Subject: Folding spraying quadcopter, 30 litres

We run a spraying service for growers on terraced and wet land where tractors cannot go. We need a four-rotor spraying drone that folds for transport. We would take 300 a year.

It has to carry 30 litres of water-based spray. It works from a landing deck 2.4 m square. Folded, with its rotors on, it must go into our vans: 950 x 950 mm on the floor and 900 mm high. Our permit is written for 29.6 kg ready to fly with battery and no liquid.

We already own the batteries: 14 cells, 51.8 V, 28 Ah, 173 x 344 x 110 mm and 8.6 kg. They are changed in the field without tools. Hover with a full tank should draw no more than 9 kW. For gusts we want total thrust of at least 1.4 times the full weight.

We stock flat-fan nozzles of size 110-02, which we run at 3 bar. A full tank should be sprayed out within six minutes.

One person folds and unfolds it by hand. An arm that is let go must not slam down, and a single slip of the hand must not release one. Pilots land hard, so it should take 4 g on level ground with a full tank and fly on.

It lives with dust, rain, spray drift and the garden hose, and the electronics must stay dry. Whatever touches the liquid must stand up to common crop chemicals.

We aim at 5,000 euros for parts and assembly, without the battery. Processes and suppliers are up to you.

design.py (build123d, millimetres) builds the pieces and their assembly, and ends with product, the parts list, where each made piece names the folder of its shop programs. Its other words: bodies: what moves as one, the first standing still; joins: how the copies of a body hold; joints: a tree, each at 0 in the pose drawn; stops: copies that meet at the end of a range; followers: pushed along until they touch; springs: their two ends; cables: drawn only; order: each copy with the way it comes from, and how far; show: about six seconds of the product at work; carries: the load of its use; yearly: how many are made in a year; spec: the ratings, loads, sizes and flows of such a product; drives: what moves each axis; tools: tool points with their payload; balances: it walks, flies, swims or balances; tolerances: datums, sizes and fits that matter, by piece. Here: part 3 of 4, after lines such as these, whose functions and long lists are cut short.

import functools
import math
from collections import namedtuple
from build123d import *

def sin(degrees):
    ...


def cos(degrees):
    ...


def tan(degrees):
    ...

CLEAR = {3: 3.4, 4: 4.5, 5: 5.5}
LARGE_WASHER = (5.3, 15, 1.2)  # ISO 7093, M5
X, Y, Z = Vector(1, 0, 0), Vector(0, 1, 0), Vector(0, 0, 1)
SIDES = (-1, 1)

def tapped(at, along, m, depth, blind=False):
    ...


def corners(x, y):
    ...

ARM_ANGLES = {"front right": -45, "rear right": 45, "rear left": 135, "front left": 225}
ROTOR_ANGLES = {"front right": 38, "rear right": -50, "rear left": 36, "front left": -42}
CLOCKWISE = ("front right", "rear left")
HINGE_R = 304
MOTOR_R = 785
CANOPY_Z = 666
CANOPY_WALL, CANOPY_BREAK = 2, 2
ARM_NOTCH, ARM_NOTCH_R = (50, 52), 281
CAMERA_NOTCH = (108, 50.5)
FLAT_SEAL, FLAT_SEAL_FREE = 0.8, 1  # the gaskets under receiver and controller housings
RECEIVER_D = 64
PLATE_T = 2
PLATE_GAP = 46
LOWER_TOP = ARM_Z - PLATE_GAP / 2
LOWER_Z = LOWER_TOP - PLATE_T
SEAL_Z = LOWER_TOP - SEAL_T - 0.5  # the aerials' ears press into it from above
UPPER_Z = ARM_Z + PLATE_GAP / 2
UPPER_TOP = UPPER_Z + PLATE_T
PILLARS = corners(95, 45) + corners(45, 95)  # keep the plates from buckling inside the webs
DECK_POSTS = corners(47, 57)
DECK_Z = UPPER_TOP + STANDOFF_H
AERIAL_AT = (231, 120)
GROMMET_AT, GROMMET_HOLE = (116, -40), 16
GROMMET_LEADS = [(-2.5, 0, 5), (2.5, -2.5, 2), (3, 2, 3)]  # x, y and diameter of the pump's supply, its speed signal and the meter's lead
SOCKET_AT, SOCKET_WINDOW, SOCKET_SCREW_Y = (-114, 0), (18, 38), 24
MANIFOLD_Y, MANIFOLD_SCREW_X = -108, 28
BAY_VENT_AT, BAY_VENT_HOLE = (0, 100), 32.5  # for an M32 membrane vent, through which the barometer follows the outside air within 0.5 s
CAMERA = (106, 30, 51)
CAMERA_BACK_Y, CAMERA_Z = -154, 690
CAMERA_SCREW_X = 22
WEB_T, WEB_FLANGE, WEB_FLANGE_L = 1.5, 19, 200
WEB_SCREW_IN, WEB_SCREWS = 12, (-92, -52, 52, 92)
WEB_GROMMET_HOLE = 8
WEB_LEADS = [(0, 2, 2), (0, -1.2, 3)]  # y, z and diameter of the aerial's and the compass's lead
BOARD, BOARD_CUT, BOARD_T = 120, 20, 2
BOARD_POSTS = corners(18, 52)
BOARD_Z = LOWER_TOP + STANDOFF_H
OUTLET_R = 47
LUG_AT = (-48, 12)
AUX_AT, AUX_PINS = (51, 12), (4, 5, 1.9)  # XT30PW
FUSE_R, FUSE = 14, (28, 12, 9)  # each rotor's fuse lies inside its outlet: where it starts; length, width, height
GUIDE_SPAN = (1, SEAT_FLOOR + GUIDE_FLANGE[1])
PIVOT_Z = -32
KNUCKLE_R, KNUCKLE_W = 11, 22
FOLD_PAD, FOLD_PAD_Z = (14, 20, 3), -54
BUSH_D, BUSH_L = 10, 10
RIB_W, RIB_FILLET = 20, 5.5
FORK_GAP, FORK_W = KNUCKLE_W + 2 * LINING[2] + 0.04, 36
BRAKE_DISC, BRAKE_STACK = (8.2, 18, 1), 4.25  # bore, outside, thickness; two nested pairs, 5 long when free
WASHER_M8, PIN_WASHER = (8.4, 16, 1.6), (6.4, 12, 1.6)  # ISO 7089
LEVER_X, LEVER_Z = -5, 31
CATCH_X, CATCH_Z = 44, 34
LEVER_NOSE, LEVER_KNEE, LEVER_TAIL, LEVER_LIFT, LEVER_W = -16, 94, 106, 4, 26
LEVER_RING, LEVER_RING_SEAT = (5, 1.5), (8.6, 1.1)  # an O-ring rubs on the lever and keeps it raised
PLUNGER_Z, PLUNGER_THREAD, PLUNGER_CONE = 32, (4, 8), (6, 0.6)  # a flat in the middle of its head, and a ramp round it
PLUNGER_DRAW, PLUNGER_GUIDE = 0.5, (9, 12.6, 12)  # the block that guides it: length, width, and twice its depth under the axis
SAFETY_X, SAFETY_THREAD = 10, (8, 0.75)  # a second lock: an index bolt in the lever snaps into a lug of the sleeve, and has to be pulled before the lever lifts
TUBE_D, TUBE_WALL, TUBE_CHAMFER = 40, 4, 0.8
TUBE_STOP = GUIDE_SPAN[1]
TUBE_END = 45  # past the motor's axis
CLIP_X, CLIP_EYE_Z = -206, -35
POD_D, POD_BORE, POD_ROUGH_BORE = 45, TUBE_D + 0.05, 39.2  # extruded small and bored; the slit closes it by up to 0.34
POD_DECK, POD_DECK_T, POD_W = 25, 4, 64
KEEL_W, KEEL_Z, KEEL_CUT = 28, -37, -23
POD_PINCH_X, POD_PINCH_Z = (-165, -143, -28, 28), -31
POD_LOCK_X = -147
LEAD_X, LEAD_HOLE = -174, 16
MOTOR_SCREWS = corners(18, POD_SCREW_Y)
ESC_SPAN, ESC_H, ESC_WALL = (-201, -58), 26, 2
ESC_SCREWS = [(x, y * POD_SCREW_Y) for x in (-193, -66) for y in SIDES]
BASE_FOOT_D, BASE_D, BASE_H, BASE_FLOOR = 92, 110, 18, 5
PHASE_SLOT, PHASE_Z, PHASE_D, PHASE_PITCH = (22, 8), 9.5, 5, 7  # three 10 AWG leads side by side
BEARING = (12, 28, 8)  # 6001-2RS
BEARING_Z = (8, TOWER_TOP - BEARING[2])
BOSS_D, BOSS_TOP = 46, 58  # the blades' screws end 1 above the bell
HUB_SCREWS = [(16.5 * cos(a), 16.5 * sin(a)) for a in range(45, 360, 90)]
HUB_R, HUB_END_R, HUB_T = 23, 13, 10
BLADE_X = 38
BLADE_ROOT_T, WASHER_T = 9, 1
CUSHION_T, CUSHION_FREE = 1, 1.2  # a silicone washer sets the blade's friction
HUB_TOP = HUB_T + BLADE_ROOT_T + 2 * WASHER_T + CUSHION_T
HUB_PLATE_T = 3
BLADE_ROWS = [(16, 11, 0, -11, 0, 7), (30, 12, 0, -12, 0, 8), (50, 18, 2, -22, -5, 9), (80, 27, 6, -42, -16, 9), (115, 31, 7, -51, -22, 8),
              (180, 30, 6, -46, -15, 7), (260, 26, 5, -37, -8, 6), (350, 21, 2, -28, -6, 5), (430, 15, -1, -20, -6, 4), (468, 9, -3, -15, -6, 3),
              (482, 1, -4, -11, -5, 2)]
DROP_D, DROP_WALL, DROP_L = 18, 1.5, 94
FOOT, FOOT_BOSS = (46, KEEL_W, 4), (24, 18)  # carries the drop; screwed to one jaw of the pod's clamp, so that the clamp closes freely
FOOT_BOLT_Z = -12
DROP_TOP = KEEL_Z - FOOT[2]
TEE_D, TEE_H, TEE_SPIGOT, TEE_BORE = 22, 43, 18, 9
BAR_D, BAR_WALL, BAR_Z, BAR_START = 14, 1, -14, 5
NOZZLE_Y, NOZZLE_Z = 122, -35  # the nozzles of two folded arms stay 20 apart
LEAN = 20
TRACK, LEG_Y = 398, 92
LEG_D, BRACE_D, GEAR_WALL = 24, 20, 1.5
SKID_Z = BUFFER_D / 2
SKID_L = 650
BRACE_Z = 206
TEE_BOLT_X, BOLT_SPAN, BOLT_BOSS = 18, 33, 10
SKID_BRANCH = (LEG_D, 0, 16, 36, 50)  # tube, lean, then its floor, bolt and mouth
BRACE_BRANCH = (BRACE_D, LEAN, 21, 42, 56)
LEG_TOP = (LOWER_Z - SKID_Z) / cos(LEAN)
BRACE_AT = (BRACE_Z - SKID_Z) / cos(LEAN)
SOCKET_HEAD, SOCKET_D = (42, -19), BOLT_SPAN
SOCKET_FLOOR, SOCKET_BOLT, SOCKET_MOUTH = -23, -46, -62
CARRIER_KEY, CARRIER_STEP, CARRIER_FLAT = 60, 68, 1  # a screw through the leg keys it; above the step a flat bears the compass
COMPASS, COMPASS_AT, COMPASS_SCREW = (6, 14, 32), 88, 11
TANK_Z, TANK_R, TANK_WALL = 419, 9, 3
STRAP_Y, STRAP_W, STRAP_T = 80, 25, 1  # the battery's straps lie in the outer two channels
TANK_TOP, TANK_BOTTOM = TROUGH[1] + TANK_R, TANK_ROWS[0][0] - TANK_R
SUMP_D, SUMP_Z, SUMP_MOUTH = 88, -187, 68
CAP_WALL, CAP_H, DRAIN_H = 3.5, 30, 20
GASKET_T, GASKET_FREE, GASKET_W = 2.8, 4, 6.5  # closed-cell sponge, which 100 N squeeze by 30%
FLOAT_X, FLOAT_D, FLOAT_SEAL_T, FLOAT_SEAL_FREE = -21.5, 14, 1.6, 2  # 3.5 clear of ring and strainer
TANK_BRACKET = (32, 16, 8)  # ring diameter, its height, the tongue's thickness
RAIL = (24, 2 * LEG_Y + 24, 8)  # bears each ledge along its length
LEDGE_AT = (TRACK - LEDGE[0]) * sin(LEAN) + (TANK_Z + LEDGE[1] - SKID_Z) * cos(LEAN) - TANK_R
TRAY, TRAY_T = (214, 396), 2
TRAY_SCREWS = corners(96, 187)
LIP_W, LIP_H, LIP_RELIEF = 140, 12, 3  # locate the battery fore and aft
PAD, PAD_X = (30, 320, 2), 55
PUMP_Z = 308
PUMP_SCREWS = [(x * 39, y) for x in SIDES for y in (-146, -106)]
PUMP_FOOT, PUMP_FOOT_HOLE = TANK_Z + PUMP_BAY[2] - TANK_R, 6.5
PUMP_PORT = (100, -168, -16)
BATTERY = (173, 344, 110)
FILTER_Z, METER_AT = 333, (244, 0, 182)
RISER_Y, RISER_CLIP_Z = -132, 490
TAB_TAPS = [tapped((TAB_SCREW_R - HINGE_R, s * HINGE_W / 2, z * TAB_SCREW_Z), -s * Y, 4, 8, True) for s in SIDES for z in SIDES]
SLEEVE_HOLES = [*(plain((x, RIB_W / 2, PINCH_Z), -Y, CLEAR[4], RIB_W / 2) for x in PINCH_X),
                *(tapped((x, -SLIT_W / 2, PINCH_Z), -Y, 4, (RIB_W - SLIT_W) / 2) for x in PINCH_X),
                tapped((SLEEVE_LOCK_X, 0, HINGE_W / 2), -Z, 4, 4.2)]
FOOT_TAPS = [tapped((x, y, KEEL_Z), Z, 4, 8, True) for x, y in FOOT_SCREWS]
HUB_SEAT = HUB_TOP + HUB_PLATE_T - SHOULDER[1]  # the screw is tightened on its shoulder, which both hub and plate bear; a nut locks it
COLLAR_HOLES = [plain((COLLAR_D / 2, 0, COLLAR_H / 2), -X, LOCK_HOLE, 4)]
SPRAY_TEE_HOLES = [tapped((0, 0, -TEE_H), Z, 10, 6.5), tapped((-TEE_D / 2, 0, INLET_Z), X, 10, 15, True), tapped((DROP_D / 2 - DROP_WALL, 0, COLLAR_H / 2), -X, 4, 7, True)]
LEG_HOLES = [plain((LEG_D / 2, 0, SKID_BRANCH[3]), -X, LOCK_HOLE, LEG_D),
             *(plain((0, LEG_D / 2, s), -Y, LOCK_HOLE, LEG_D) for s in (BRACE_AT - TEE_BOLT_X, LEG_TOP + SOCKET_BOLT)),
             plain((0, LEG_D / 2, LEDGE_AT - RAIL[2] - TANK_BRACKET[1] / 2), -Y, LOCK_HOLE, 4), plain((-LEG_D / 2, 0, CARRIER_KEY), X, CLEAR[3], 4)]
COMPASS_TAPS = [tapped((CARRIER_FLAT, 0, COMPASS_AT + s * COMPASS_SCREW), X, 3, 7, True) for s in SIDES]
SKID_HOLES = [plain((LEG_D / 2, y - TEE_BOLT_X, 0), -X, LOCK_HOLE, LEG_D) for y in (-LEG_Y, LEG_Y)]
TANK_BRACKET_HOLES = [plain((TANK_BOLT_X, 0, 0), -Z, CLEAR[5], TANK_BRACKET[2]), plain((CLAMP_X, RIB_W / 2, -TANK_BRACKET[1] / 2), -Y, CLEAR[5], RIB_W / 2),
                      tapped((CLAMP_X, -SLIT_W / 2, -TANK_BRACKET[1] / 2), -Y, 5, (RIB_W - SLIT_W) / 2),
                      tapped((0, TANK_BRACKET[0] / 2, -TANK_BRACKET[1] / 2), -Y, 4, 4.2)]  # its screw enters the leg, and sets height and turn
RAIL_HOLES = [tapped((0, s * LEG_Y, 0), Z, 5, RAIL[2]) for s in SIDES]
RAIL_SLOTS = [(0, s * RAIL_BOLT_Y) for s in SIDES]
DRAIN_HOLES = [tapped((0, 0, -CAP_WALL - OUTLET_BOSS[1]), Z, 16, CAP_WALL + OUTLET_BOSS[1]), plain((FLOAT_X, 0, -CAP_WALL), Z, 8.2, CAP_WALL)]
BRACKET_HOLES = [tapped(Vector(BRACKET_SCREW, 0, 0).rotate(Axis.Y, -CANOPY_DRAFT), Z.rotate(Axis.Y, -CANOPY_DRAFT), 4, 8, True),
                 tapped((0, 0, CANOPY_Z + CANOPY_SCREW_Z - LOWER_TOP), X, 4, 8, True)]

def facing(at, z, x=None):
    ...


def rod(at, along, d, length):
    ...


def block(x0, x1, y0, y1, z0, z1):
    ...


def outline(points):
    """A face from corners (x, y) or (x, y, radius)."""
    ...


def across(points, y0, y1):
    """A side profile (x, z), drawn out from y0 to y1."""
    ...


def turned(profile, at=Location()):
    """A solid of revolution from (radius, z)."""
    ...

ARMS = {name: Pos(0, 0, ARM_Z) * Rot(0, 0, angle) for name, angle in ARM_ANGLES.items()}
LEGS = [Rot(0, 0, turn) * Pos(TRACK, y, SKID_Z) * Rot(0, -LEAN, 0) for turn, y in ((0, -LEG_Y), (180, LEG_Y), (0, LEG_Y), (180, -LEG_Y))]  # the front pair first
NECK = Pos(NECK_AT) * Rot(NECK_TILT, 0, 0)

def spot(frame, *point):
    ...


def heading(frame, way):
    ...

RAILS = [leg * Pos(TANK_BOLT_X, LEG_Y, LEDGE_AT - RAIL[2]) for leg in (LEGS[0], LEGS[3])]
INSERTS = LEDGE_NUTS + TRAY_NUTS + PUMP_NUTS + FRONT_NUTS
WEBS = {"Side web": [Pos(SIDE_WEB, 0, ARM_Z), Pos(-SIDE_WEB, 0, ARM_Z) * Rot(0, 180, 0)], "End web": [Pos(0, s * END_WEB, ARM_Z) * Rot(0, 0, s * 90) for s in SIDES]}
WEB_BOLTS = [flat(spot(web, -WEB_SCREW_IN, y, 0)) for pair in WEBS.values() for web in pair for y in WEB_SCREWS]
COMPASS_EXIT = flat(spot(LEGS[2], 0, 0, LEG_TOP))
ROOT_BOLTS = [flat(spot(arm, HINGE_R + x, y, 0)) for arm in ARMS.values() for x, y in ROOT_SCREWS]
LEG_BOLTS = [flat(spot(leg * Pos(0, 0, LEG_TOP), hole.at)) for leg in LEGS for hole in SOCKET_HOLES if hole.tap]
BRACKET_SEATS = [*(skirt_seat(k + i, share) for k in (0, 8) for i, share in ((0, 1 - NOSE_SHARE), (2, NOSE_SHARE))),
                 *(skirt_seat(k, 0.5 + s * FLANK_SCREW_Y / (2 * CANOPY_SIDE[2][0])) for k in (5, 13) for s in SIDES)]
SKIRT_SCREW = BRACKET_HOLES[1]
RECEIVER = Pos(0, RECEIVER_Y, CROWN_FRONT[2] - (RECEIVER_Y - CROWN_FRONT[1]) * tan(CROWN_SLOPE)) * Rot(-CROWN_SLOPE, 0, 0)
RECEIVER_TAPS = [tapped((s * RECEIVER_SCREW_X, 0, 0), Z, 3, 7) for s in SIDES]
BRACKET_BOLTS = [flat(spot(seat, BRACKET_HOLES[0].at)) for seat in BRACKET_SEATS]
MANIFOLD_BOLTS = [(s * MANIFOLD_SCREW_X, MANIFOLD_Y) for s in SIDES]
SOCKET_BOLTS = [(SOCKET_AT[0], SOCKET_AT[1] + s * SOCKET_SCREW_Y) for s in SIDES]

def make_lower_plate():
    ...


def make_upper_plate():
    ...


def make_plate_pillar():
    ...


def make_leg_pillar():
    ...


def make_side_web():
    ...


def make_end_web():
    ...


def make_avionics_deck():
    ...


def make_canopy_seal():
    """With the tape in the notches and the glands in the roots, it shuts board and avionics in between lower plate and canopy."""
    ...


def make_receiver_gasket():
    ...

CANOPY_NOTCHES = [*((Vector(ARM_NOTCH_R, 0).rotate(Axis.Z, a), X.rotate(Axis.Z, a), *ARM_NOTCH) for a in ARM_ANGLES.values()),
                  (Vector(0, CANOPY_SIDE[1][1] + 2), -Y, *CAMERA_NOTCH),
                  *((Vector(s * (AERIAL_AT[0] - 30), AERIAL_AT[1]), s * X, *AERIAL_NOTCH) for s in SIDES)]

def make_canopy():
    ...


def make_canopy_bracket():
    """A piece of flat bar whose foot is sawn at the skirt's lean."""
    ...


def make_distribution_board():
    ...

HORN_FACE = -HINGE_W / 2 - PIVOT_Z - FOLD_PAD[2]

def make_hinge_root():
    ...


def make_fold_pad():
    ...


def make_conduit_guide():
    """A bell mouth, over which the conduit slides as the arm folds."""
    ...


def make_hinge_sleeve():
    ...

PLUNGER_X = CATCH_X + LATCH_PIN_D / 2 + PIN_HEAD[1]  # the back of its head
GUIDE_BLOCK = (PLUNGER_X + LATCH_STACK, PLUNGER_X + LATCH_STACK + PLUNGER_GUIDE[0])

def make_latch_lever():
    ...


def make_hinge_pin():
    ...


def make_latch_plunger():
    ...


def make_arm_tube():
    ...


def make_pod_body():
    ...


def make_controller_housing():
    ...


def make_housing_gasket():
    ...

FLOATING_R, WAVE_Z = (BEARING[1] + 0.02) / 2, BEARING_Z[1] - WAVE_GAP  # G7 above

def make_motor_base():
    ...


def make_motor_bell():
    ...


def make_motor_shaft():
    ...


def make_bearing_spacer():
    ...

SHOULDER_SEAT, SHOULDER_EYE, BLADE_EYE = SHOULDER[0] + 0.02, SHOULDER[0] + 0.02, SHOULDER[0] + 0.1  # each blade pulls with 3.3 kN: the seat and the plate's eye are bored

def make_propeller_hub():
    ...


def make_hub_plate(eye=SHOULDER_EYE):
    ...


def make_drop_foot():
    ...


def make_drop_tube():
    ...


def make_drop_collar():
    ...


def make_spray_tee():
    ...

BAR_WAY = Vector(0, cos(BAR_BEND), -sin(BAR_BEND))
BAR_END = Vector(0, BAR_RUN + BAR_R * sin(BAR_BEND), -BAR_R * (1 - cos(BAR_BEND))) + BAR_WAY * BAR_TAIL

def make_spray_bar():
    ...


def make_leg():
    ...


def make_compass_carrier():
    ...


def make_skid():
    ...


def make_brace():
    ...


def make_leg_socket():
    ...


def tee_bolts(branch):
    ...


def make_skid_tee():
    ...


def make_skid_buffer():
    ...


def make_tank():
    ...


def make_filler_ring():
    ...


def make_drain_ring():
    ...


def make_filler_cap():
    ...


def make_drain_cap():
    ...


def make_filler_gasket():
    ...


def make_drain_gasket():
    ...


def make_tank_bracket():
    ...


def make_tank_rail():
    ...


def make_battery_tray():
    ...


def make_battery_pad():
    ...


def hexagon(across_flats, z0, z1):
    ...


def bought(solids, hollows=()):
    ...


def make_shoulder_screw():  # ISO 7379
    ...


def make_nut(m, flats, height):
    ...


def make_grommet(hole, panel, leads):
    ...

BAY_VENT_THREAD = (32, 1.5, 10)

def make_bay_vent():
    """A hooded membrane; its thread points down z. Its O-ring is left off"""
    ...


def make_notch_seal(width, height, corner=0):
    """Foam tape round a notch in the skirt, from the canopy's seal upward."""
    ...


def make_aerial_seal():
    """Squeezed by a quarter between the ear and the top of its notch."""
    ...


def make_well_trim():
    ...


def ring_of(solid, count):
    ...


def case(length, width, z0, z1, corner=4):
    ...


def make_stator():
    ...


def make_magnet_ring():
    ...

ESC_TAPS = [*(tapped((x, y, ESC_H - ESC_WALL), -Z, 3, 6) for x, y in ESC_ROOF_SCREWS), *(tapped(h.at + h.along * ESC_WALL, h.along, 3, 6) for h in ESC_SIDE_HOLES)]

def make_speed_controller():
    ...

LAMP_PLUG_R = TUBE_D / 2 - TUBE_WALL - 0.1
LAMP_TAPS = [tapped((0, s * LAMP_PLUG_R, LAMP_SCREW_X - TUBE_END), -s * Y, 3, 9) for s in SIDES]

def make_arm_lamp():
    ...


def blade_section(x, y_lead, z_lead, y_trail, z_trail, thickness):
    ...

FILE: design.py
def make_blade(hand):
    """hand is 1 for a rotor that turns anticlockwise from above."""
    with BuildPart() as piece:
        with BuildSketch():
            Circle(HUB_END_R)
            Rectangle(26, 2 * HUB_END_R, align=(Align.MIN, Align.CENTER))
        extrude(amount=BLADE_ROOT_T / 2, both=True)
        add(Solid.make_loft([blade_section(*row) for row in BLADE_ROWS]))
        add(rod(-Z * BLADE_ROOT_T, Z, BLADE_EYE, 2 * BLADE_ROOT_T), mode=Mode.SUBTRACT)
        if hand < 0:
            mirror(about=Plane.XZ, mode=Mode.REPLACE)
    return piece.part


def make_hose_clip():
    return bought([rod(-X * 2.5, X, TUBE_D + 3, 5), block(-2.5, 2.5, -4, 4, CLIP_EYE_Z, -TUBE_D / 2), rod((-2.5, 0, CLIP_EYE_Z), X, 14, 5)],
                  [rod(-X * 3, X, TUBE_D, 6), rod((-3, 0, CLIP_EYE_Z), X, 10, 6)])


RISER_CLIP_AT = Vector((RISER_CLIP_Z - SKID_Z) * tan(LEAN) - TRACK, -LEG_Y, RISER_CLIP_Z)
RISER_EYE = Vector(-16, RISER_Y + LEG_Y, 0)


def make_riser_clip():
    up = Vector(sin(LEAN), 0, cos(LEAN))
    return bought([rod(-up * 3, up, LEG_D + 4, 6), rod((0, 0, 0), RISER_EYE, 4, RISER_EYE.length), rod(RISER_EYE - Z * 2.5, Z, 30, 5)], [rod(-up * 20, up, LEG_D, 40), rod(RISER_EYE - Z * 5, Z, 26, 10)])


def make_nozzle_body():
    end, knee = BAR_END + Vector(0, BAR_START, BAR_Z), Vector(0, NOZZLE_Y, BAR_Z - 12)
    return bought([rod(end - BAR_WAY * 12, BAR_WAY, 18, 22), rod(knee + Z * 9, -Z, 19, knee.Z + 9 - NOZZLE_Z), rod((0, NOZZLE_Y, NOZZLE_Z), -Z, 16, 8)],
                  [rod(end, -BAR_WAY, BAR_D, 14), rod(end - BAR_WAY, BAR_WAY, 6, 13), rod(knee + Z * 3, -Z, 6, 30)])


def make_nozzle_cap():
    return bought([turned([(0, 0), (12.5, 0, 2), (12.5, -17, 3), (7, -19), (6, -25, 2), (0, -25)]), case(33, 6, -15, -3, 2)], [rod(Z, -Z, 16, 9), rod((0, 0, 0), -Z, 2, 30), rod((0, 0, 0), -Z, 6, 20)])


def make_elbow(m, thread, body, reach, height, bore):
    """A push-in elbow: its thread points down z, its mouth along x."""
    return bought([rod((0, 0, 0), -Z, m, thread), hexagon(m + 2, 0, 4), rod(Z * 4, Z, body, height + body / 2 - 4), rod(Z * height, X, body - 1, reach)],
                  [rod(Z * (height + 1), -Z, bore, 40), rod(Z * height, X, bore - 1, 40)])


COCK_Z, COCK_TOP, COCK_PLUG_D = 14, 24, 14


def make_outlet_cock():
    """An angle valve: its thread points down z, its mouth along x."""
    return bought([rod((0, 0, 0), -Z, 16, 7), hexagon(20, 0, 4), rod(Z * 4, Z, 20, COCK_TOP - 4), rod(Z * COCK_Z, X, 18, 28)],
                  [rod(Z * COCK_Z, -Z, 9, 40), rod(Z * 6, Z, COCK_PLUG_D + 0.1, COCK_TOP), rod(Z * COCK_Z, X, 8, 40)])


def make_cock_plug():
    return bought([rod(Z * 6.1, Z, COCK_PLUG_D, COCK_TOP - 5), case(34, 8, COCK_TOP + 0.5, COCK_TOP + 7, 3)], [rod(Z * (COCK_Z + 4), -Z, 9, 20), rod(Z * COCK_Z, X, 8, 10)])


def make_bleed_valve():
    return bought([rod((0, 0, 0), -Z, 10, 5), turned([(0, 0), (14, 0), (14, 10, 2), (5, 10), (3, 21, 1), (0, 21)]), rod((0, 0, 5), X, 9, 24)], [rod(-Z * 6, Z, 5, 10)])


def make_strainer():
    return bought([rod((0, 0, 0), -Z, 16, 7.5), turned([(0, 0), (11, 0), (11, 34, 5), (0, 34)])],
                  [rod(-Z * 9, Z, 11, 12), rod(Z * 2, Z, 18, 27), *ring_of(block(7, 14, -3, 3, 2, 27), 6)])


def make_float_switch():
    return bought([rod((0, 0, 0), -Z, 8, 13), rod((0, 0, 0), Z, 16, 3), rod(Z * 3, Z, 7, 40), rod(Z * 16, Z, FLOAT_D, 18)])


PUMP_HOLES = [rod((x, y, PUMP_FOOT - PUMP_Z + 1), -Z, PUMP_FOOT_HOLE, 7) for x, y in PUMP_SCREWS]


def make_pump():
    (x, y, z), foot = PUMP_PORT, PUMP_FOOT - PUMP_Z
    head = turned([(0, 0), (22, 0, 3), (24, 8), (35, 10, 3), (35, 44), (27, 48), (27, 122, 3), (0, 122)], facing((0, -212, 0), Y))
    return bought([head, block(-47, 47, -206, -98, foot - 5, foot), block(-28, 28, -204, -170, 10, foot - 4), block(-14, 14, -168, -100, 20, foot - 4),
                   block(-47, 47, -172, -168, 0, foot - 4),
                   *(rod((a, -207, b), Y, 9, 36) for a, b in corners(24, 24)), block(-24, 24, -196, -160, -44, -20), rod((-52, y, z), X, 24, 104)],
                  [*PUMP_HOLES, rod((0, -188, 0), Y, 8, 100), rod((0, -146, 0), Y, 46, 44), rod((0, -186, 0), Y, 26, 12), *(rod((s * 53, y, z), -s * X, 16, 11) for s in SIDES)])


def make_pump_rotor():
    return bought([rod((0, -187, 0), Y, 7.9, 96), rod((0, -144, 0), Y, 44, 40), rod((0, -184, 2), Y, 20, 8)])


def make_inlet_union():
    return bought([rod((0, 0, 0), -Z, 16, 8), hexagon(24, 0, 10), rod(Z * 10, Z, 22, 22), hexagon(21, 32, 42), rod(Z * 42, Z, 17, 6)], [rod(-Z * 9, Z, 9, 60)])


def make_outlet_branch():
    return bought([rod((0, 0, 0), -Z, 16, 8), hexagon(24, 0, 10), rod(Z * 10, Z, 22, 12), case(30, 16, 22, 48, 7)],
                  [rod(-Z * 9, Z, 9, 36), block(-9, 9, -3, 3, 24, 29), *(rod((s * 6.5, 0, 25), Z, 7, 30) for s in SIDES)])


FILTER_AT = Vector(TRACK - (FILTER_Z - SKID_Z) * tan(LEAN), LEG_Y, FILTER_Z)
FILTER_BODY = Vector(-80, 34, 0)


def make_line_filter():
    up, c = Vector(-sin(LEAN), 0, cos(LEAN)), FILTER_BODY
    return bought([rod(-up * 7, up, LEG_D + 6, 14), rod((-11, 8, 0), c + X * 34 - Vector(-11, 8, 0), 11, 44),
                   turned([(0, -33), (19, -33, 5), (19, 14), (21, 14), (21, 33, 4), (0, 33)], facing(c, X)), *(rod(c + X * x, -Z, 17, 30) for x in (-20, 11))],
                  [rod(-up * 30, up, LEG_D, 60), rod(c - X * 29, X, 32, 58), *(rod(c + X * x, -Z, 9, 31) for x in (-20, 11))])


METER_PORT = 28


def make_flow_meter():
    hook = Vector(0, LEG_Y - METER_AT[1], BRACE_Z - METER_AT[2])
    return bought([case(32, 44, -15, 15, 6), rod(-Y * METER_PORT, Y, 17, 2 * METER_PORT), rod(hook - X * 8, X, BRACE_D + 6, 16), block(8, 15, 0, hook.Y - 10, 14, 20),
                   block(7, 15, hook.Y - 13, hook.Y - 5, 14, 28)],
                  [rod(-Y * (METER_PORT + 1), Y, 9, 2 * METER_PORT + 2), rod(hook - X * 20, X, BRACE_D, 40)])


MANIFOLD_H, MANIFOLD_PORT_X = 22, 14
MANIFOLD_HOLES = [tapped((s * MANIFOLD_SCREW_X, 0, 0), -Z, 4, 9) for s in SIDES]


def make_manifold():
    z = -14
    return bought([case(72, 28, -MANIFOLD_H, 0, 3), *(rod((s * MANIFOLD_PORT_X, -22, z), Y, 13, 44) for s in SIDES)],
                  [*(rod(h.at, h.along, h.d, h.depth) for h in MANIFOLD_HOLES), *(rod((-37, s * 6.5, z), X, 7, 56) for s in SIDES),
                   *(rod((x, y, z), (0, y, 0), 5, 20) for x, y in corners(MANIFOLD_PORT_X, 6.5))])

def make_battery():
    w, length, h = BATTERY
    with BuildPart() as pack:
        add(across([(-w / 2, 0, 8), (w / 2, 0, 8), (w / 2, h, 8), (-w / 2, h, 8)], -length / 2, length / 2))
        add([block(x - 1, x + 1, s * length / 2 - 2, s * length / 2 + 2, 10, h - 10) for s in SIDES for x in (-45, -15, 15, 45)], mode=Mode.SUBTRACT)
        add(case(w + 2, length + 2, h - 42, h - 40).cut(case(w - 2, length - 2, h - 42, h - 40, 0.5)), mode=Mode.SUBTRACT)  # the lid's seam
        ends = [Vector(x, y, z) for x, y in corners(w / 2 - 12, length / 2) for z in (14, h - 14)]
        add([rod(at, -Y * at.Y, 9, 2.5) for at in ends], mode=Mode.SUBTRACT)
        add([rod(at - (Y * at.Y).normalized() * 0.5, -Y * at.Y, 6, 2) for at in ends])  # screw heads
        add([block(-w, w, s * (length / 2 - 38) - 1, s * (length / 2 - 38) + 1, h - 1, h + 1) for s in SIDES], mode=Mode.SUBTRACT)
        add(Solid.extrude(Pos(0, length / 2 - 3, h / 2 - 8) * outline([(-55, 0), (-45, 0), (-45, 16, 4), (45, 16, 4), (45, 0), (55, 0), (55, 26, 10), (-55, 26, 10)]), (0, 0, 16)))  # handle
    return pack.part


def make_battery_strap():
    w, h, t, under = BATTERY[0] / 2, BATTERY[2], STRAP_T, TRAY_T + PAD[2]
    loop = lambda out, y: across([(-w - out, -under - out), (w + out, -under - out), (w + out, h + out, 8 + out), (-w - out, h + out, 8 + out)], -y, y)
    return bought([loop(t, STRAP_W / 2), block(20, 42, -STRAP_W / 2 - 3, STRAP_W / 2 + 3, h + t, h + t + 4)], [loop(0, STRAP_W)])


SOCKET_TAPS = [tapped((0, s * SOCKET_SCREW_Y, 0), Z, 3, 7) for s in SIDES]


def make_battery_socket():
    w, length = SOCKET_WINDOW
    catches = [block(-5, 5, s * length / 2 - 0.8, s * length / 2 + 0.8, -9, -5.5) for s in SIDES]
    return bought([case(w + 6, 58, 0, 8), case(w, length, -12, 28, 2)], [case(w - 4, length - 4, -13, 0, 2), *catches, *(rod(h.at, h.along, h.d, h.depth) for h in SOCKET_TAPS)])


def make_battery_plug():
    """Two latches hook into the socket."""
    w, length = SOCKET_WINDOW
    y = length / 2
    hook = outline([(y - 1, -40), (y + 2, -40), (y + 2, -6), (y + 0.4, -6), (y - 0.6, -8), (y - 0.6, -8.9), (y + 0.4, -8.9), (y + 0.4, -33), (y - 1, -33)])
    latch = Solid.extrude(Plane.YZ.offset(-4) * hook, X * 8)
    return bought([case(w - 4.1, length - 4.1, -12, -1, 2), case(w, length, -40, -12, 3), *ring_of(latch, 2)])


def make_board_socket(length, width, height):
    return bought([block(0, length, -width / 2, width / 2, 0, height)], [block(length / 2, length + 1, 1 - width / 2, width / 2 - 1, 1, height - 1)])


def make_lead_plug(length, width, height):
    return bought([block(length / 2 + 0.5, length, 0.98 - width / 2, width / 2 - 0.98, 1, height - 1), block(length, 1.7 * length, -width / 2, width / 2, 0.3, height)])


AS150, XT30 = (27, 31, 13), (9, 10, 5.5)


def make_board_fuse():
    """A case between two solder caps."""
    length, width, height = FUSE
    w = width / 2
    return bought([block(1, length - 1, 0.5 - w, w - 0.5, 0.5, height - 0.5), block(0, 6, -w, w, 0, height), block(length - 6, length, -w, w, 0, height)])


LUG_W = 16


def make_board_lug():
    return bought([case(LUG_W, LUG_W, 0, 11, 1), rod(Z * 11, Z, 8, 10), hexagon(13, 13, 19.5)])


BATTERY_LEAD_D, BATTERY_LEAD_Z = 10, 691.5


def make_lug_boot():
    return bought([case(LUG_W + 2.5, LUG_W + 2.5, 0, 23, 2.5)],
                  [case(LUG_W - 0.4, LUG_W - 0.4, -1, 21.5, 1), rod((0, 0, BATTERY_LEAD_Z - BOARD_Z - BOARD_T), -X, BATTERY_LEAD_D, LUG_W)])


CAMERA_TAPS = [tapped((s * CAMERA_SCREW_X, 0, 0), -Y, 3, 7) for s in SIDES]
LAMP_X = 34


def make_camera():
    w, deep, h = CAMERA
    front = lambda x, d, out: rod((x, 1 - deep, -2), -Y, d, out + 1)
    return bought([across([(-w / 2, -h / 2, 3), (w / 2, -h / 2, 3), (w / 2, h / 2, 3), (-w / 2, h / 2, 3)], -deep, 0), front(0, 24, 3), *(front(s * LAMP_X, 26, 1.5) for s in SIDES)],
                  [rod((0, -deep - 1, -2), -Y, 15, 5), *(rod((s * LAMP_X, 2 - deep, -2), -Y, 19, 6) for s in SIDES), *(rod(h.at, h.along, h.d, h.depth) for h in CAMERA_TAPS),
                   *(rod((x, 1.5 - deep, z), -Y, 4.5, 2) for x, z in corners(w / 2 - 6, h / 2 - 6))])


def make_camera_lamp():
    return bought([turned([(0, 0), (9.5, 0), (9.5, 4, 1), (0, 5)])])


def make_module(length, width, height, ports):
    """A cased module with a row of sockets in each long side."""
    row = [(k - (ports - 1) / 2) * (width - 10) / ports for k in range(ports)]
    return bought([case(length, width, 0, height)], [case(length - 14, width - 14, height - 0.6, height + 1, 2),
                                                    *(block(s * length / 2 - 1, s * length / 2 + 1, y - 4, y + 4, 3, 10) for s in SIDES for y in row)])


def make_radio():
    return bought([case(76, 50, 0, 16), case(34, 34, 16, 24, 3)], [turned([(6, 18), (15.5, 18), (15.5, 25), (6, 25)]), *(block(s * x - 1, s * x + 1, -20, 20, 13, 17) for s in SIDES for x in (22, 27, 32))])


def make_receiver():
    return bought([turned([(0, 0), (RECEIVER_D / 2, 0), (RECEIVER_D / 2 - 1, 7, 3), (0, 10)])], [rod(h.at, h.along, h.d, h.depth) for h in RECEIVER_TAPS])


def make_compass():
    t, w, length = COMPASS
    return bought([block(-t, 0, -w / 2, w / 2, -length / 2, length / 2)], [rod((0, 0, s * COMPASS_SCREW), -X, CLEAR[3], t) for s in SIDES])


def make_aerial():
    return bought([rod((0, 0, 0), Z, 6, 7), turned([(0, 0), (5, 0), (5, -22), (4, -24), (3.5, -82, 3), (0, -82)])])


# Where each copy sits, in the order in which it goes in. Screws without a lock nut go in with medium threadlocker; only the rotors' are listed as glued
# Screws that touch plastic (canopy, lamps, camera, receiver, compass) have a dry nylon patch instead: threadlocker cracks ABS and PC
PLACES, BODIES, JOINS, ORDER = {}, {"frame": []}, [], []


def copy_of(piece, place, body="frame"):
    PLACES.setdefault(piece, []).append(place)
    BODIES.setdefault(body, []).append(f"{piece}-{len(PLACES[piece])}")
    return BODIES[body][-1]


def put(steps, names, way, travel, **how):
    steps.append({"put": names, **({} if how else {"from": tuple(way), "travel": travel}), **how})


def fit(steps, piece, places, way=Z, travel=45, body="frame", **how):
    """Adds copies and their steps; way is the side they come from, in the piece's own axes."""
    places = places if isinstance(places, list) else [places]
    names, ways = [copy_of(piece, place, body) for place in places], {}
    for name, place in zip(names, places):
        ways.setdefault(tuple(round(v, 6) + 0 for v in heading(place, way)), []).append(name)
    for side, batch in ways.items():
        put(steps, batch, side, travel, **how)
    return names


def put_group(steps, name, inner, way, travel, **how):
    steps.append({"group": name, "steps": inner})
    put(steps, ["@" + name], way, travel, **how)


def join(names, other, how):
    JOINS.extend([name, other, how] for name in names)


def screws(frame, holes, grip=0):
    return [frame * facing(h.at - h.along * grip, -h.along) for h in holes]


def upright(points, z, way=Z):
    return [facing((x, y, z), way) for x, y in points]


def cross_bolt(steps, frame, at, along, span, body="frame"):
    fit(steps, "Bolt M4x40" if span == BOLT_SPAN else "Bolt M4x30", frame * facing(at + along * (span / 2), along), body=body)
    fit(steps, "Lock nut M4", frame * facing(at - along * (span / 2), -along), travel=14, body=body)


def latch_pin(steps, piece, hinge, x, z, length, body="frame"):
    fit(steps, piece, hinge * facing((x, -length / 2, z), Y), travel=40, body=body)
    fit(steps, "Lock nut M4", hinge * facing((x, -length / 2, z), -Y), travel=10, body=body)


def fit_centre(steps):
    plate, = fit(steps, "Lower plate", Pos(0, 0, LOWER_Z))
    join(fit(steps, "Canopy seal", Pos(0, 0, SEAL_Z), -Z, 15), plate, "glue")
    for name, arm in ARMS.items():
        hinge, inner = arm * Pos(HINGE_R, 0, 0), []
        root, = fit(inner, "Hinge root", hinge)
        flanks = [hinge * facing((0, s * KNUCKLE_W / 2, PIVOT_Z), s * Y) for s in SIDES]
        join(fit(inner, "Hinge bush", [flank * Pos(0, 0, -BUSH_L) for flank in flanks], travel=20), root, "press")
        join(fit(inner, "Hinge lining", flanks, travel=15), root, "glue")
        join(fit(inner, "Conduit gland", hinge, X, 30), root, "press")
        join(fit(inner, "Fold pad", hinge * facing((HORN_FACE, 0, FOLD_PAD_Z), X, Z), travel=15), root, "glue")
        fit(inner, "Lever ring", hinge * facing((LEVER_X, RIB_W / 2 - LEVER_RING_SEAT[1] + LEVER_RING[1] / 2, LEVER_Z), Y), travel=15)
        put_group(steps, name + " root", inner, Z, 30)
    fit(steps, "Screw M5x10", upright(ROOT_BOLTS, LOWER_Z, -Z), travel=15)
    fit(steps, "Bay vent", upright([BAY_VENT_AT], LOWER_Z, -Z), travel=20)
    fit(steps, "Vent nut", upright([BAY_VENT_AT], LOWER_TOP), travel=15)
    join(fit(steps, "Grommet", Pos(*GROMMET_AT, LOWER_TOP), travel=10), plate, "snap")
    join(fit(steps, "Compass bush", Pos(*COMPASS_EXIT, LOWER_TOP), travel=10), plate, "press")
    fit(steps, "Battery socket", Pos(*SOCKET_AT, LOWER_TOP), travel=20)
    fit(steps, "Screw M3x8", upright(SOCKET_BOLTS, LOWER_Z, -Z), travel=15)
    fit(steps, "Manifold", Pos(0, MANIFOLD_Y, LOWER_Z), -Z, 15)
    fit(steps, "Screw M4x10", upright(MANIFOLD_BOLTS, LOWER_TOP), travel=15)
    fit(steps, "Plate pillar", upright(PILLARS, LOWER_TOP), travel=15)
    fit(steps, "Screw M4x8", upright(PILLARS, LOWER_Z, -Z), travel=15)
    fit(steps, "Standoff", upright(BOARD_POSTS, LOWER_TOP), travel=15)
    fit(steps, "Screw M3x6", upright(BOARD_POSTS, LOWER_Z, -Z), travel=15)
    inner = []
    board, = fit(inner, "Distribution board", Pos(0, 0, BOARD_Z))
    join(fit(inner, "Motor socket", OUTLETS, travel=15) + fit(inner, "Small socket", AUX_OUTLETS, travel=15) + fit(inner, "Board fuse", FUSES, travel=15) + fit(inner, "Board lug", LUGS, travel=15), board, "solder")
    put_group(steps, "board", inner, Z, 40)
    fit(steps, "Screw M3x6", upright(BOARD_POSTS, BOARD_Z + BOARD_T), travel=15)


def fit_gear(steps):
    for name, pair, y in (("front", LEGS[:2], -LEG_Y), ("rear", LEGS[2:], LEG_Y)):
        inner = []
        brace, = fit(inner, "Brace", Pos(0, y, BRACE_Z))
        if name == "rear":
            join(fit(inner, "Flow meter", Pos(METER_AT), X, 130), brace, "clamp")
        for leg in pair:
            tee = leg * facing(Z * BRACE_AT, -Y, Z)
            fit(inner, "Left brace clamp", tee, Z, 20)
            tube_name, = fit(inner, "Leg", leg, Y, 30)
            fit(inner, "Right brace clamp", tee, -Z, 20)
            for at in tee_bolts(BRACE_BRANCH):
                cross_bolt(inner, tee, at, Z, BOLT_SPAN)
            if leg is LEGS[2]:
                sensor = []
                fit(sensor, "Compass carrier", leg)
                fit(sensor, "Compass", leg * Pos(CARRIER_FLAT, 0, COMPASS_AT), -X, 15)
                fit(sensor, "Compass screw", screws(leg, COMPASS_TAPS, COMPASS[0]), travel=15)
                put_group(inner, "compass", sensor, heading(leg, -Z), 100)
                fit(inner, "Compass screw", screws(leg, LEG_HOLES[-1:]), travel=15)
                join(fit(inner, "Line filter", Pos(FILTER_AT), heading(leg, Z), 370), tube_name, "clamp")
            seat = leg * Pos(0, 0, LEDGE_AT - RAIL[2])
            join(fit(inner, "Tank bracket", seat, Z, 280), tube_name, "clamp")
            fit(inner, "Screw M4x8", screws(seat, TANK_BRACKET_HOLES[-1:]), travel=15)
            fit(inner, "Bolt M5x20", screws(seat, TANK_BRACKET_HOLES[1:2]))
            if leg is LEGS[1]:
                join(fit(inner, "Riser clip", Pos(RISER_CLIP_AT), heading(leg, Z), 200), tube_name, "clamp")
            fit(inner, "Leg socket", leg * Pos(0, 0, LEG_TOP), Z, 50)
            cross_bolt(inner, leg, Z * (LEG_TOP + SOCKET_BOLT), Y, SOCKET_D)
            tee = leg * facing((0, 0, 0), X, Y)
            fit(inner, "Skid tee", tee, -Y, 45)
            cross_bolt(inner, tee, tee_bolts(SKID_BRANCH)[1], Z, BOLT_SPAN)
        put_group(steps, name + " legs", inner, -Z, 20)
    fit(steps, "Leg pillar", upright(LEG_BOLTS, LOWER_TOP), travel=15)
    fit(steps, "Tank rail", RAILS, travel=15)
    tongues = [place for rail in RAILS for place in screws(rail, RAIL_HOLES, TANK_BRACKET[2])]
    fit(steps, "Large washer", tongues, travel=15)
    fit(steps, "Screw M5x16", [tongue * Pos(0, 0, LARGE_WASHER[2]) for tongue in tongues], travel=20)
    for turn in (0, 180):
        skid = Rot(0, 0, turn) * Pos(TRACK, 0, SKID_Z) * Rot(0, -LEAN, 0)
        name, = fit(steps, "Skid", skid, Y, 460)
        for hole in SKID_HOLES:
            cross_bolt(steps, skid, Y * hole.at.Y, X, BOLT_SPAN)
        join(fit(steps, "Skid buffer", [skid * facing(Y * s * SKID_L / 2, s * Y) for s in SIDES]), name, "press")


def fit_webs(steps):
    for piece, places in WEBS.items():
        for k, place in enumerate(places):
            inner = []
            web, = fit(inner, piece, place)
            nuts = [place * facing((-WEB_SCREW_IN, y, s * (PLATE_GAP / 2 - WEB_T)), -s * Z) for y in WEB_SCREWS for s in SIDES]
            join(fit(inner, "Clinch nut", nuts, travel=10), web, "press")
            if piece == "Side web":
                join(fit(inner, "Web grommet", facing(spot(place, 0, LEG_Y, 0), heading(place, X), Y * heading(place, X).X), travel=10), web, "snap")
            elif place.position.Y < 0:
                camera = Pos(0, CAMERA_BACK_Y, CAMERA_Z)
                put(inner, [copy_of("Camera", camera), *(copy_of("Camera lamp", camera * facing((s * LAMP_X, 2 - CAMERA[1], -2), -Y)) for s in SIDES)], -Y, 15)
                fit(inner, "Screw M3x8", screws(camera, CAMERA_TAPS, WEB_T), travel=15)
            put_group(steps, f"{piece.lower()} {k + 1}", inner, Z, 50)
    fit(steps, "Screw M4x8", upright(WEB_BOLTS, LOWER_Z, -Z), travel=12)
    fit(steps, "Screw M4x8", [place for arm in ARMS.values() for place in screws(arm * Pos(HINGE_R, 0, 0), TAB_TAPS, WEB_T)], travel=12)
    fit(steps, "Canopy bracket", BRACKET_SEATS, BRACKET_HOLES[0].along, 20)
    fit(steps, "Screw M4x8", upright(BRACKET_BOLTS, LOWER_Z, -Z), travel=15)


def fit_tank(steps):
    at, inner = Pos(0, 0, TANK_Z), []
    tank, = fit(inner, "Tank", at)
    join(fit(inner, "Tank insert", [at * nut for nut in INSERTS], travel=15), tank, "press")  # pressed in hot, flush: the socket melts into knurl and groove
    join(fit(inner, "Filler ring", at * NECK, travel=15) + fit(inner, "Drain ring", at * facing(Z * SUMP_Z, -Z), travel=15), tank, "weld")  # spin welds
    tray, = fit(inner, "Battery tray", Pos(0, 0, TRAY_Z), travel=50)
    join(fit(inner, "Battery pad", [Pos(s * PAD_X, 0, TRAY_Z + TRAY_T) for s in SIDES], travel=20), tray, "glue")
    fit(inner, "Large washer", upright(TRAY_SCREWS, TRAY_Z + TRAY_T), travel=22)
    fit(inner, "Screw M5x12", upright(TRAY_SCREWS, TRAY_Z + TRAY_T + LARGE_WASHER[2]), travel=22)
    put_group(steps, "tank", inner, None, 0, path=[(0, 0, 4), (0, -480, 0)])
    slots = [rail * facing((x, y, 0), -Z) for rail in RAILS for x, y in RAIL_SLOTS]
    fit(steps, "Large washer", slots, travel=15)
    fit(steps, "Screw M5x16", [slot * Pos(0, 0, LARGE_WASHER[2]) for slot in slots], travel=22)
    pump, inner = Pos(0, 0, PUMP_Z), []
    put(inner, [copy_of("Pump", pump), copy_of("Pump rotor", pump, "pump rotor")], Z, 10)
    fit(inner, "Inlet union", pump * facing((52, *PUMP_PORT[1:]), X), travel=15)
    fit(inner, "Outlet branch", pump * facing((-52, *PUMP_PORT[1:]), -X, Y), travel=15)
    put_group(steps, "pump", inner, None, 0, path=[(0, 0, -1), (0, -150, 0)])
    fit(steps, "Screw M5x12", upright(PUMP_SCREWS, PUMP_FOOT - 5, -Z), travel=100)
    drain, inner = Pos(0, 0, DRAIN_Z), []
    drain_cap, = fit(inner, "Drain cap", drain)
    join(fit(inner, "Drain gasket", drain, travel=25), drain_cap, "press")
    fit(inner, "Strainer", drain, travel=25)
    fit(inner, "Float seal", drain * Pos(FLOAT_X, 0, 0), travel=25)
    fit(inner, "Float switch", drain * Pos(FLOAT_X, 0, FLOAT_SEAL_T), travel=25)
    fit(inner, "Nut M8", drain * facing((FLOAT_X, 0, -CAP_WALL), -Z), travel=20)
    put(inner, [copy_of("Outlet cock", COCK), copy_of("Cock plug", COCK, "cock plug")], -Z, 15)
    put_group(steps, "drain", inner, -Z, 55)
    cap, inner = at * NECK * Pos(0, 0, GASKET_T), []
    filler_cap, = fit(inner, "Filler cap", cap)
    join(fit(inner, "Filler gasket", cap * Pos(0, 0, -GASKET_FREE), -Z, 35), filler_cap, "press")
    join(fit(inner, "Breather valve", cap, travel=20), filler_cap, "snap")
    put_group(steps, "filler", inner, heading(cap, Z), 35)


def fit_motor(steps, name, at, arm, rotor):
    inner, bell_steps = [], []
    base, = fit(inner, "Motor base", at, body=arm)
    for z, way in zip(BEARING_Z, (-Z, Z)):
        outer, race = copy_of("Bearing outer ring", at * Pos(0, 0, z), arm), copy_of("Bearing inner ring", at * Pos(0, 0, z), rotor)
        put(inner, [outer, race], way, 25)
        if way == -Z:
            join([outer], base, "press")
            fit(inner, "Bearing spacer", at * Pos(0, 0, z + BEARING[2]), travel=35, body=rotor)
            fit(inner, "Wave washer", at * Pos(0, 0, WAVE_Z), travel=15, body=arm)
    join(fit(inner, "Phase bush", at * facing((-BASE_FOOT_D / 2, 0, PHASE_Z), -X, Z), travel=15, body=arm), base, "press")
    join(fit(inner, "Stator", at, travel=30, body=arm), base, "press")
    spun = Pos(at.position) * Rot(0, 0, ROTOR_ANGLES[name])
    bell, = fit(bell_steps, "Motor bell", spun, body=rotor)
    join(fit(bell_steps, "Magnet ring", spun, -Z, 35, rotor), bell, "glue")
    shaft, = fit(bell_steps, "Motor shaft", spun, Z, 60, rotor)
    join([shaft], bell, "press")
    put_group(inner, name + " bell", bell_steps, Z, 45)
    fit(inner, "Washer M8", spun * Pos(0, 0, BEARING_Z[0] - 1.6), -Z, 15, rotor)
    join(fit(inner, "Screw M8x12", spun * facing(Z * (BEARING_Z[0] - 1.6), -Z), travel=25, body=rotor), shaft, "glue")  # threadlocker; it carries thrust, and no torque
    put_group(steps, name + " motor", inner, Z, 20)


def fit_drop(steps, name, at, arm):
    inner, sides = [], (at, at * Rot(0, 0, 180))
    tee, = fit(inner, "Spray tee", at, body=arm)
    bars = fit(inner, "Spray bar", [side * Pos(0, BAR_START, BAR_Z) for side in sides], Y, 20, arm)
    join(bars, tee, "solder")  # silver-brazed, which fills the seat
    for side, bar in zip(sides, bars):
        nozzle = [copy_of("Nozzle body", side, arm), copy_of("Nozzle cap", side * Pos(0, NOZZLE_Y, NOZZLE_Z), arm)]
        put(inner, nozzle, heading(side, BAR_WAY), 20)
        join(nozzle[:1], bar, "crimp")  # its compression nut closes a ferrule on the bar and can be undone
    fit(inner, "Bleed valve", at * facing(-Z * TEE_H, -Z, X), travel=12, body=arm)
    fit(inner, "Inlet elbow", at * facing(SPRAY_TEE_HOLES[1].at, -X, Z), travel=12, body=arm)
    fit(inner, "Drop collar", at, travel=25, body=arm)
    fit(inner, "Drop tube", at, travel=25, body=arm)
    fit(inner, "Screw M4x8", screws(at, COLLAR_HOLES), travel=15, body=arm)
    put_group(steps, name + " drop", inner, -Z, 20)


def fit_arm(steps, name):
    hinge, pod, arm, inner = ARMS[name] * Pos(HINGE_R, 0, 0), ARMS[name] * Pos(MOTOR_R, 0, 0), name + " arm", []
    deck = pod * Pos(0, 0, POD_DECK)
    sleeve, = fit(inner, "Hinge sleeve", hinge, body=arm)
    latch_pin(inner, "Catch pin", hinge, CATCH_X, CATCH_Z, RIB_W, arm)
    fit(inner, "Conduit guide", hinge * facing(X * GUIDE_SPAN[0], -X), -Z, 70, arm)
    arm_tube, = fit(inner, "Arm tube", hinge * Pos(TUBE_STOP, 0, 0), X, 60, arm)
    fit(inner, "Screw M4x8", screws(hinge, SLEEVE_HOLES[-1:]), travel=15, body=arm)
    fit(inner, "Bolt M4x20", screws(hinge, SLEEVE_HOLES[:2]), travel=25, body=arm)
    clip, = fit(inner, "Hose clip", pod * Pos(CLIP_X, 0, 0), X, 270, arm)
    body, = fit(inner, "Pod body", pod, X, 260, arm)
    fit(inner, "Screw M4x8", pod * Pos(POD_LOCK_X, 0, POD_DECK), travel=15, body=arm)
    fit(inner, "Bolt M4x25", [pod * facing((x, KEEL_W / 2, POD_PINCH_Z), Y) for x in POD_PINCH_X], travel=30, body=arm)
    foot = pod * Pos(0, 0, KEEL_Z)
    fit(inner, "Drop foot", foot, -Z, 15, arm)
    fit(inner, "Screw M4x10", screws(pod, FOOT_TAPS, FOOT[2]), travel=15, body=arm)
    fit_drop(inner, name, pod * Pos(0, 0, DROP_TOP - DROP_L), arm)
    cross_bolt(inner, foot, Z * FOOT_BOLT_Z, Y, FOOT_BOSS[0], arm)
    join(fit(inner, "Lead bush", deck * Pos(LEAD_X, 0, 0), travel=15, body=arm), body, "press")
    join([sleeve, clip, body], arm_tube, "clamp")
    join(fit(inner, "Housing gasket", deck, travel=15, body=arm), body, "glue")
    controller, raised = [], deck * Pos(0, 0, FLAT_SEAL)
    housing, = fit(controller, "Controller housing", raised, body=arm)
    join(fit(controller, "Phase bush", deck * facing((ESC_SPAN[1], 0, PHASE_Z), X, Z), travel=15, body=arm), housing, "press")
    fit(controller, "Speed controller", raised, -Z, 30, arm)
    fit(controller, "Screw M3x6", screws(raised, ESC_TAPS, ESC_WALL), travel=12, body=arm)
    put_group(inner, name + " controller", controller, Z, 15)
    fit_motor(inner, name, deck, arm, name + " rotor")
    for bolt, points in (("Bolt M4x10", MOTOR_SCREWS), ("Bolt M4x12", ESC_SCREWS)):
        fit(inner, bolt, [pod * facing((x, y, POD_DECK - POD_DECK_T), -Z) for x, y in points], travel=14, body=arm)
    lamp = pod * facing(X * TUBE_END, X, Z)
    fit(inner, "Arm lamp", lamp, travel=20, body=arm)
    fit(inner, "Screw M3x12", screws(lamp, LAMP_TAPS, POD_D / 2 - LAMP_PLUG_R), travel=15, body=arm)
    put_group(steps, name + " arm", inner, heading(hinge, X), 30)
    fit(steps, "Hinge pin", hinge * facing((0, FORK_W / 2, PIVOT_Z), Y, X), travel=60, body=arm)
    seat = hinge * facing((0, -FORK_W / 2, PIVOT_Z), -Y, X)
    for piece, length in (("Washer M8", WASHER_M8[2]), ("Brake spring", BRAKE_STACK), ("Pin washer", PIN_WASHER[2]), ("Lock nut M6", 0)):
        fit(steps, piece, seat, travel=20, body=arm)
        seat *= Pos(0, 0, length)
    fit_latch(steps, name, hinge)


def fit_latch(steps, name, hinge):
    lever, plunger, inner = name + " lever", name + " plunger", []
    fit(inner, "Latch lever", hinge, body=lever)
    fit(inner, "Latch spring", hinge * facing((GUIDE_BLOCK[0], 0, PLUNGER_Z), -X), travel=15, body=lever)
    fit(inner, "Latch plunger", hinge * facing((PLUNGER_X, 0, PLUNGER_Z), -X, Z), travel=25, body=plunger)
    fit(inner, "Lock nut M4", hinge * facing((GUIDE_BLOCK[1] + PLUNGER_DRAW, 0, PLUNGER_Z), X, Y), travel=12, body=plunger)
    put_group(steps, name + " latch", inner, Z, 25)
    latch_pin(steps, "Lever pin", hinge, LEVER_X, LEVER_Z, LEVER_W)
    bolt = hinge * facing((SAFETY_X, LEVER_W / 2, LEVER_Z), Y, X)
    put(steps, [copy_of("Safety bolt", bolt, lever), copy_of("Safety pin", bolt, name + " safety pin")], heading(bolt, Z), 15)


def fit_avionics(steps):
    for k, plug in enumerate(fit(steps, "Motor plug", OUTLETS, X, 15)):
        join([plug], f"Motor socket-{k + 1}", "press")
    for k, plug in enumerate(fit(steps, "Small plug", AUX_OUTLETS, X, 10)):
        join([plug], f"Small socket-{k + 1}", "press")
    for k, boot in enumerate(fit(steps, "Lug boot", LUGS, travel=25)):
        join([boot], f"Board lug-{k + 1}", "press")
    inner = []
    plate, = fit(inner, "Upper plate", Pos(0, 0, UPPER_Z))
    join(fit(inner, "Well trim", Pos(0, 0, UPPER_TOP), travel=10), plate, "snap")
    fit(inner, "Standoff", upright(DECK_POSTS, UPPER_TOP), travel=15)
    fit(inner, "Screw M3x6", upright(DECK_POSTS, UPPER_Z, -Z), travel=12)
    put_group(steps, "upper plate", inner, Z, 40)
    fit(steps, "Screw M5x10", upright(ROOT_BOLTS + LEG_BOLTS, UPPER_TOP), travel=15)
    fit(steps, "Screw M4x8", upright(PILLARS + WEB_BOLTS, UPPER_TOP), travel=15)
    deck, = fit(steps, "Avionics deck", Pos(0, 0, DECK_Z), travel=15)
    fit(steps, "Screw M3x6", upright(DECK_POSTS, DECK_Z + PLATE_T), travel=12)
    join(fit(steps, "Flight controller", Pos(0, 0, DECK_Z + PLATE_T), travel=15), deck, "glue")  # the modules sit on foam tape
    for piece, (x, y) in MODULES.items():
        join(fit(steps, piece, Pos(x, y, UPPER_TOP), travel=15), plate, "glue")
    ears = [(s * AERIAL_AT[0], AERIAL_AT[1]) for s in SIDES]
    fit(steps, "Aerial", upright(ears, LOWER_Z), -Z, 15)
    fit(steps, "Nut M6", upright(ears, LOWER_TOP), travel=12)
    roof, inner = Pos(0, 0, CANOPY_Z), []
    canopy, = fit(inner, "Canopy", roof)
    for piece, (at, way, _, _) in zip(["Arm seal"] * 4 + ["Camera seal"] + ["Aerial seal"] * 2, CANOPY_NOTCHES):
        join(fit(inner, piece, roof * facing(at, Z, way), -Z, 55), canopy, "glue")
    join(fit(inner, "Receiver gasket", roof * RECEIVER, travel=15), canopy, "glue")
    receiver = roof * RECEIVER * Pos(0, 0, FLAT_SEAL)
    fit(inner, "Satellite receiver", receiver, travel=15)
    fit(inner, "Screw M3x8", screws(receiver, RECEIVER_TAPS, CANOPY_WALL + FLAT_SEAL), travel=12)
    put_group(steps, "canopy", inner, Z, 100)
    fit(steps, "Screw M4x8", [place for seat in BRACKET_SEATS for place in screws(seat, [SKIRT_SCREW], CANOPY_WALL)], travel=12)


def fit_battery(steps):
    battery, = fit(steps, "Battery", Pos(0, 0, BATTERY_Z), path=[(0, 0, LIP_H), (0, 420, 0)])
    join(fit(steps, "Battery strap", [Pos(0, s * STRAP_Y, BATTERY_Z) for s in SIDES], in_place="threaded"), battery, "tie")  # buckled
    join(fit(steps, "Battery plug", Pos(*SOCKET_AT, LOWER_TOP), -Z, 20), "Battery socket-1", "snap")


def hub_frame(name):
    return Pos(spot(ARMS[name], MOTOR_R, 0, POD_DECK + BOSS_TOP)) * Rot(0, 0, ROTOR_ANGLES[name])


def fit_propeller(steps, name):
    """Built and set on the bench, then fixed to the bell as one."""
    hub, rotor, inner = hub_frame(name), name + " rotor", []
    pivots = [hub * Rot(0, 0, turn) * Pos(BLADE_X, 0, 0) for turn in (0, 180)]
    fit(inner, "Propeller hub", hub, travel=15, body=rotor)
    fit(inner, "Blade washer", [p * Pos(0, 0, HUB_T) for p in pivots], travel=15, body=rotor)
    for side, pivot in zip("AB", pivots):
        fit(inner, "Clockwise blade" if name in CLOCKWISE else "Anticlockwise blade", pivot * Pos(0, 0, HUB_T + WASHER_T + BLADE_ROOT_T / 2), travel=20, body=f"{name} blade {side}")
    fit(inner, "Blade washer", [p * Pos(0, 0, HUB_TOP - CUSHION_T - WASHER_T) for p in pivots], travel=15, body=rotor)
    fit(inner, "Blade cushion", [p * Pos(0, 0, HUB_TOP - CUSHION_T) for p in pivots], travel=15, body=rotor)
    fit(inner, "Hub plate", hub * Pos(0, 0, HUB_TOP), travel=15, body=rotor)
    fit(inner, "Shoulder screw", [p * Pos(0, 0, HUB_SEAT) for p in pivots], travel=36, body=rotor)
    fit(inner, "Nut M6", [p * facing((0, 0, 0), -Z) for p in pivots], travel=10, body=rotor)
    put_group(steps, name + " propeller", inner, Z, 15)
    bolts = fit(steps, "Bolt M4x35", [hub * Pos(x, y, HUB_TOP + HUB_PLATE_T) for x, y in HUB_SCREWS], travel=40, body=rotor)
    join(bolts, f"Motor bell-{list(ARMS).index(name) + 1}", "glue")  # threadlocker


OUTLETS = [Pos(0, 0, BOARD_Z + BOARD_T) * Rot(0, 0, angle) * Pos(OUTLET_R, 0, 0) for angle in ARM_ANGLES.values()]
AUX_OUTLETS = [Pos(AUX_AT[0], s * AUX_AT[1], BOARD_Z + BOARD_T) for s in SIDES]
FUSES = [Pos(0, 0, BOARD_Z + BOARD_T) * Rot(0, 0, angle) * Pos(FUSE_R, 0, 0) for angle in ARM_ANGLES.values()]
LUGS = [Pos(LUG_AT[0], s * LUG_AT[1], BOARD_Z + BOARD_T) for s in SIDES]
MODULES = {"Bus hub": (-122, 0), "Power module": (122, 20), "Radio": (0, -122)}
TRAY_Z = TANK_Z + TANK_TOP
BATTERY_Z = TRAY_Z + TRAY_T + PAD[2]
DRAIN_Z = TANK_Z + SUMP_Z - GASKET_T
COCK = Pos(0, 0, DRAIN_Z) * facing(DRAIN_HOLES[0].at, -Z, X)

fit_centre(ORDER)

fit_gear(ORDER)
fit_webs(ORDER)
for corner in ARMS:
    fit_arm(ORDER, corner)
fit_avionics(ORDER)
fit_tank(ORDER)
fit_battery(ORDER)
for corner in ARMS:
    fit_propeller(ORDER, corner)


def copies(piece, shape):
    return [place * shape for place in PLACES[piece]]


if __name__ == "__main__":
    assembly = Compound(children=[
        *copies("Lower plate", make_lower_plate()),  # Lower plate
        *copies("Upper plate", make_upper_plate()),  # Upper plate
        *copies("Plate pillar", make_plate_pillar()),  # Plate pillar
        *copies("Leg pillar", make_leg_pillar()),  # Leg pillar
        *copies("Side web", make_side_web()),  # Side web
        *copies("End web", make_end_web()),  # End web
        *copies("Avionics deck", make_avionics_deck()),  # Avionics deck
        *copies("Canopy", make_canopy()),  # Canopy
        *copies("Canopy seal", make_canopy_seal()),  # Canopy seal
        *copies("Receiver gasket", make_receiver_gasket()),  # Receiver gasket
        *copies("Canopy bracket", make_canopy_bracket()),  # Canopy bracket
        *copies("Distribution board", make_distribution_board()),  # Distribution board
        *copies("Hinge root", make_hinge_root()),  # Hinge root
        *copies("Fold pad", make_fold_pad()),  # Fold pad
        *copies("Hinge sleeve", make_hinge_sleeve()),  # Hinge sleeve
        *copies("Conduit guide", make_conduit_guide()),  # Conduit guide
        *copies("Latch lever", make_latch_lever()),  # Latch lever
        *copies("Hinge pin", make_hinge_pin()),  # Hinge pin
        *copies("Latch plunger", make_latch_plunger()),  # Latch plunger
        *copies("Arm tube", make_arm_tube()),  # Arm tube
        *copies("Pod body", make_pod_body()),  # Pod body
        *copies("Controller housing", make_controller_housing()),  # Controller housing
        *copies("Housing gasket", make_housing_gasket()),  # Housing gasket
        *copies("Motor base", make_motor_base()),  # Motor base
        *copies("Motor bell", make_motor_bell()),  # Motor bell
        *copies("Motor shaft", make_motor_shaft()),  # Motor shaft
        *copies("Bearing spacer", make_bearing_spacer()),  # Bearing spacer
        *copies("Propeller hub", make_propeller_hub()),  # Propeller hub
        *copies("Hub plate", make_hub_plate()),  # Hub plate
        *copies("Drop foot", make_drop_foot()),  # Drop foot
        *copies("Drop tube", make_drop_tube()),  # Drop tube
        *copies("Drop collar", make_drop_collar()),  # Drop collar
        *copies("Spray tee", make_spray_tee()),  # Spray tee
        *copies("Spray bar", make_spray_bar()),  # Spray bar
        *copies("Leg socket", make_leg_socket()),  # Leg socket
        *copies("Leg", make_leg()),  # Leg
        *copies("Compass carrier", make_compass_carrier()),  # Compass carrier
        *copies("Brace", make_brace()),  # Brace
        *copies("Skid", make_skid()),  # Skid
        *copies("Skid tee", make_skid_tee()),  # Skid tee
        *copies("Skid buffer", make_skid_buffer()),  # Skid buffer
        *copies("Tank", make_tank()),  # Tank
        *copies("Filler ring", make_filler_ring()),  # Filler ring
        *copies("Drain ring", make_drain_ring()),  # Drain ring
        *copies("Filler cap", make_filler_cap()),  # Filler cap
        *copies("Drain cap", make_drain_cap()),  # Drain cap
        *copies("Filler gasket", make_filler_gasket()),  # Filler gasket
        *copies("Drain gasket", make_drain_gasket()),  # Drain gasket
        *copies("Tank bracket", make_tank_bracket()),  # Tank bracket
        *copies("Tank rail", make_tank_rail()),  # Tank rail
        *copies("Battery tray", make_battery_tray()),  # Battery tray
        *copies("Battery pad", make_battery_pad()),  # Battery pad
        *copies("Stator", make_stator()),  # Stator
        *copies("Magnet ring", make_magnet_ring()),  # Magnet ring
        *copies("Speed controller", make_speed_controller()),  # Speed controller
        *copies("Arm lamp", make_arm_lamp()),  # Arm lamp
        *copies("Shoulder screw", make_shoulder_screw()),  # Shoulder screw
        *copies("Hose clip", make_hose_clip()),  # Hose clip
        *copies("Riser clip", make_riser_clip()),  # Riser clip
        *copies("Nozzle body", make_nozzle_body()),  # Nozzle body
        *copies("Nozzle cap", make_nozzle_cap()),  # Nozzle cap
        *copies("Bleed valve", make_bleed_valve()),  # Bleed valve
        *copies("Strainer", make_strainer()),  # Strainer
        *copies("Float switch", make_float_switch()),  # Float switch
        *copies("Pump", make_pump()),  # Pump
        *copies("Pump rotor", make_pump_rotor()),  # Pump rotor
        *copies("Inlet union", make_inlet_union()),  # Inlet union
        *copies("Outlet branch", make_outlet_branch()),  # Outlet branch
        *copies("Line filter", make_line_filter()),  # Line filter
        *copies("Flow meter", make_flow_meter()),  # Flow meter
        *copies("Manifold", make_manifold()),  # Manifold
        *copies("Battery", make_battery()),  # Battery
        *copies("Battery strap", make_battery_strap()),  # Battery strap
        *copies("Battery socket", make_battery_socket()),  # Battery socket
        *copies("Battery plug", make_battery_plug()),  # Battery plug
        *copies("Board lug", make_board_lug()),  # Board lug
        *copies("Board fuse", make_board_fuse()),  # Board fuse
        *copies("Lug boot", make_lug_boot()),  # Lug boot
        *copies("Camera", make_camera()),  # Camera
        *copies("Camera lamp", make_camera_lamp()),  # Camera lamp
        *copies("Radio", make_radio()),  # Radio
        *copies("Aerial", make_aerial()),  # Aerial
        *copies("Grommet", make_grommet(GROMMET_HOLE, PLATE_T, GROMMET_LEADS)),  # Grommet
        *copies("Web grommet", make_grommet(WEB_GROMMET_HOLE, WEB_T, WEB_LEADS)),  # Web grommet
        *copies("Bay vent", make_bay_vent()),  # Bay vent
        *copies("Vent nut", make_nut(BAY_VENT_THREAD[0], 38, 6)),  # Vent nut
        *copies("Well trim", make_well_trim()),  # Well trim
        *copies("Arm seal", make_notch_seal(*ARM_NOTCH)),  # Arm seal
        *copies("Camera seal", make_notch_seal(*CAMERA_NOTCH, corner=2.5)),  # Camera seal
        *copies("Aerial seal", make_aerial_seal()),  # Aerial seal
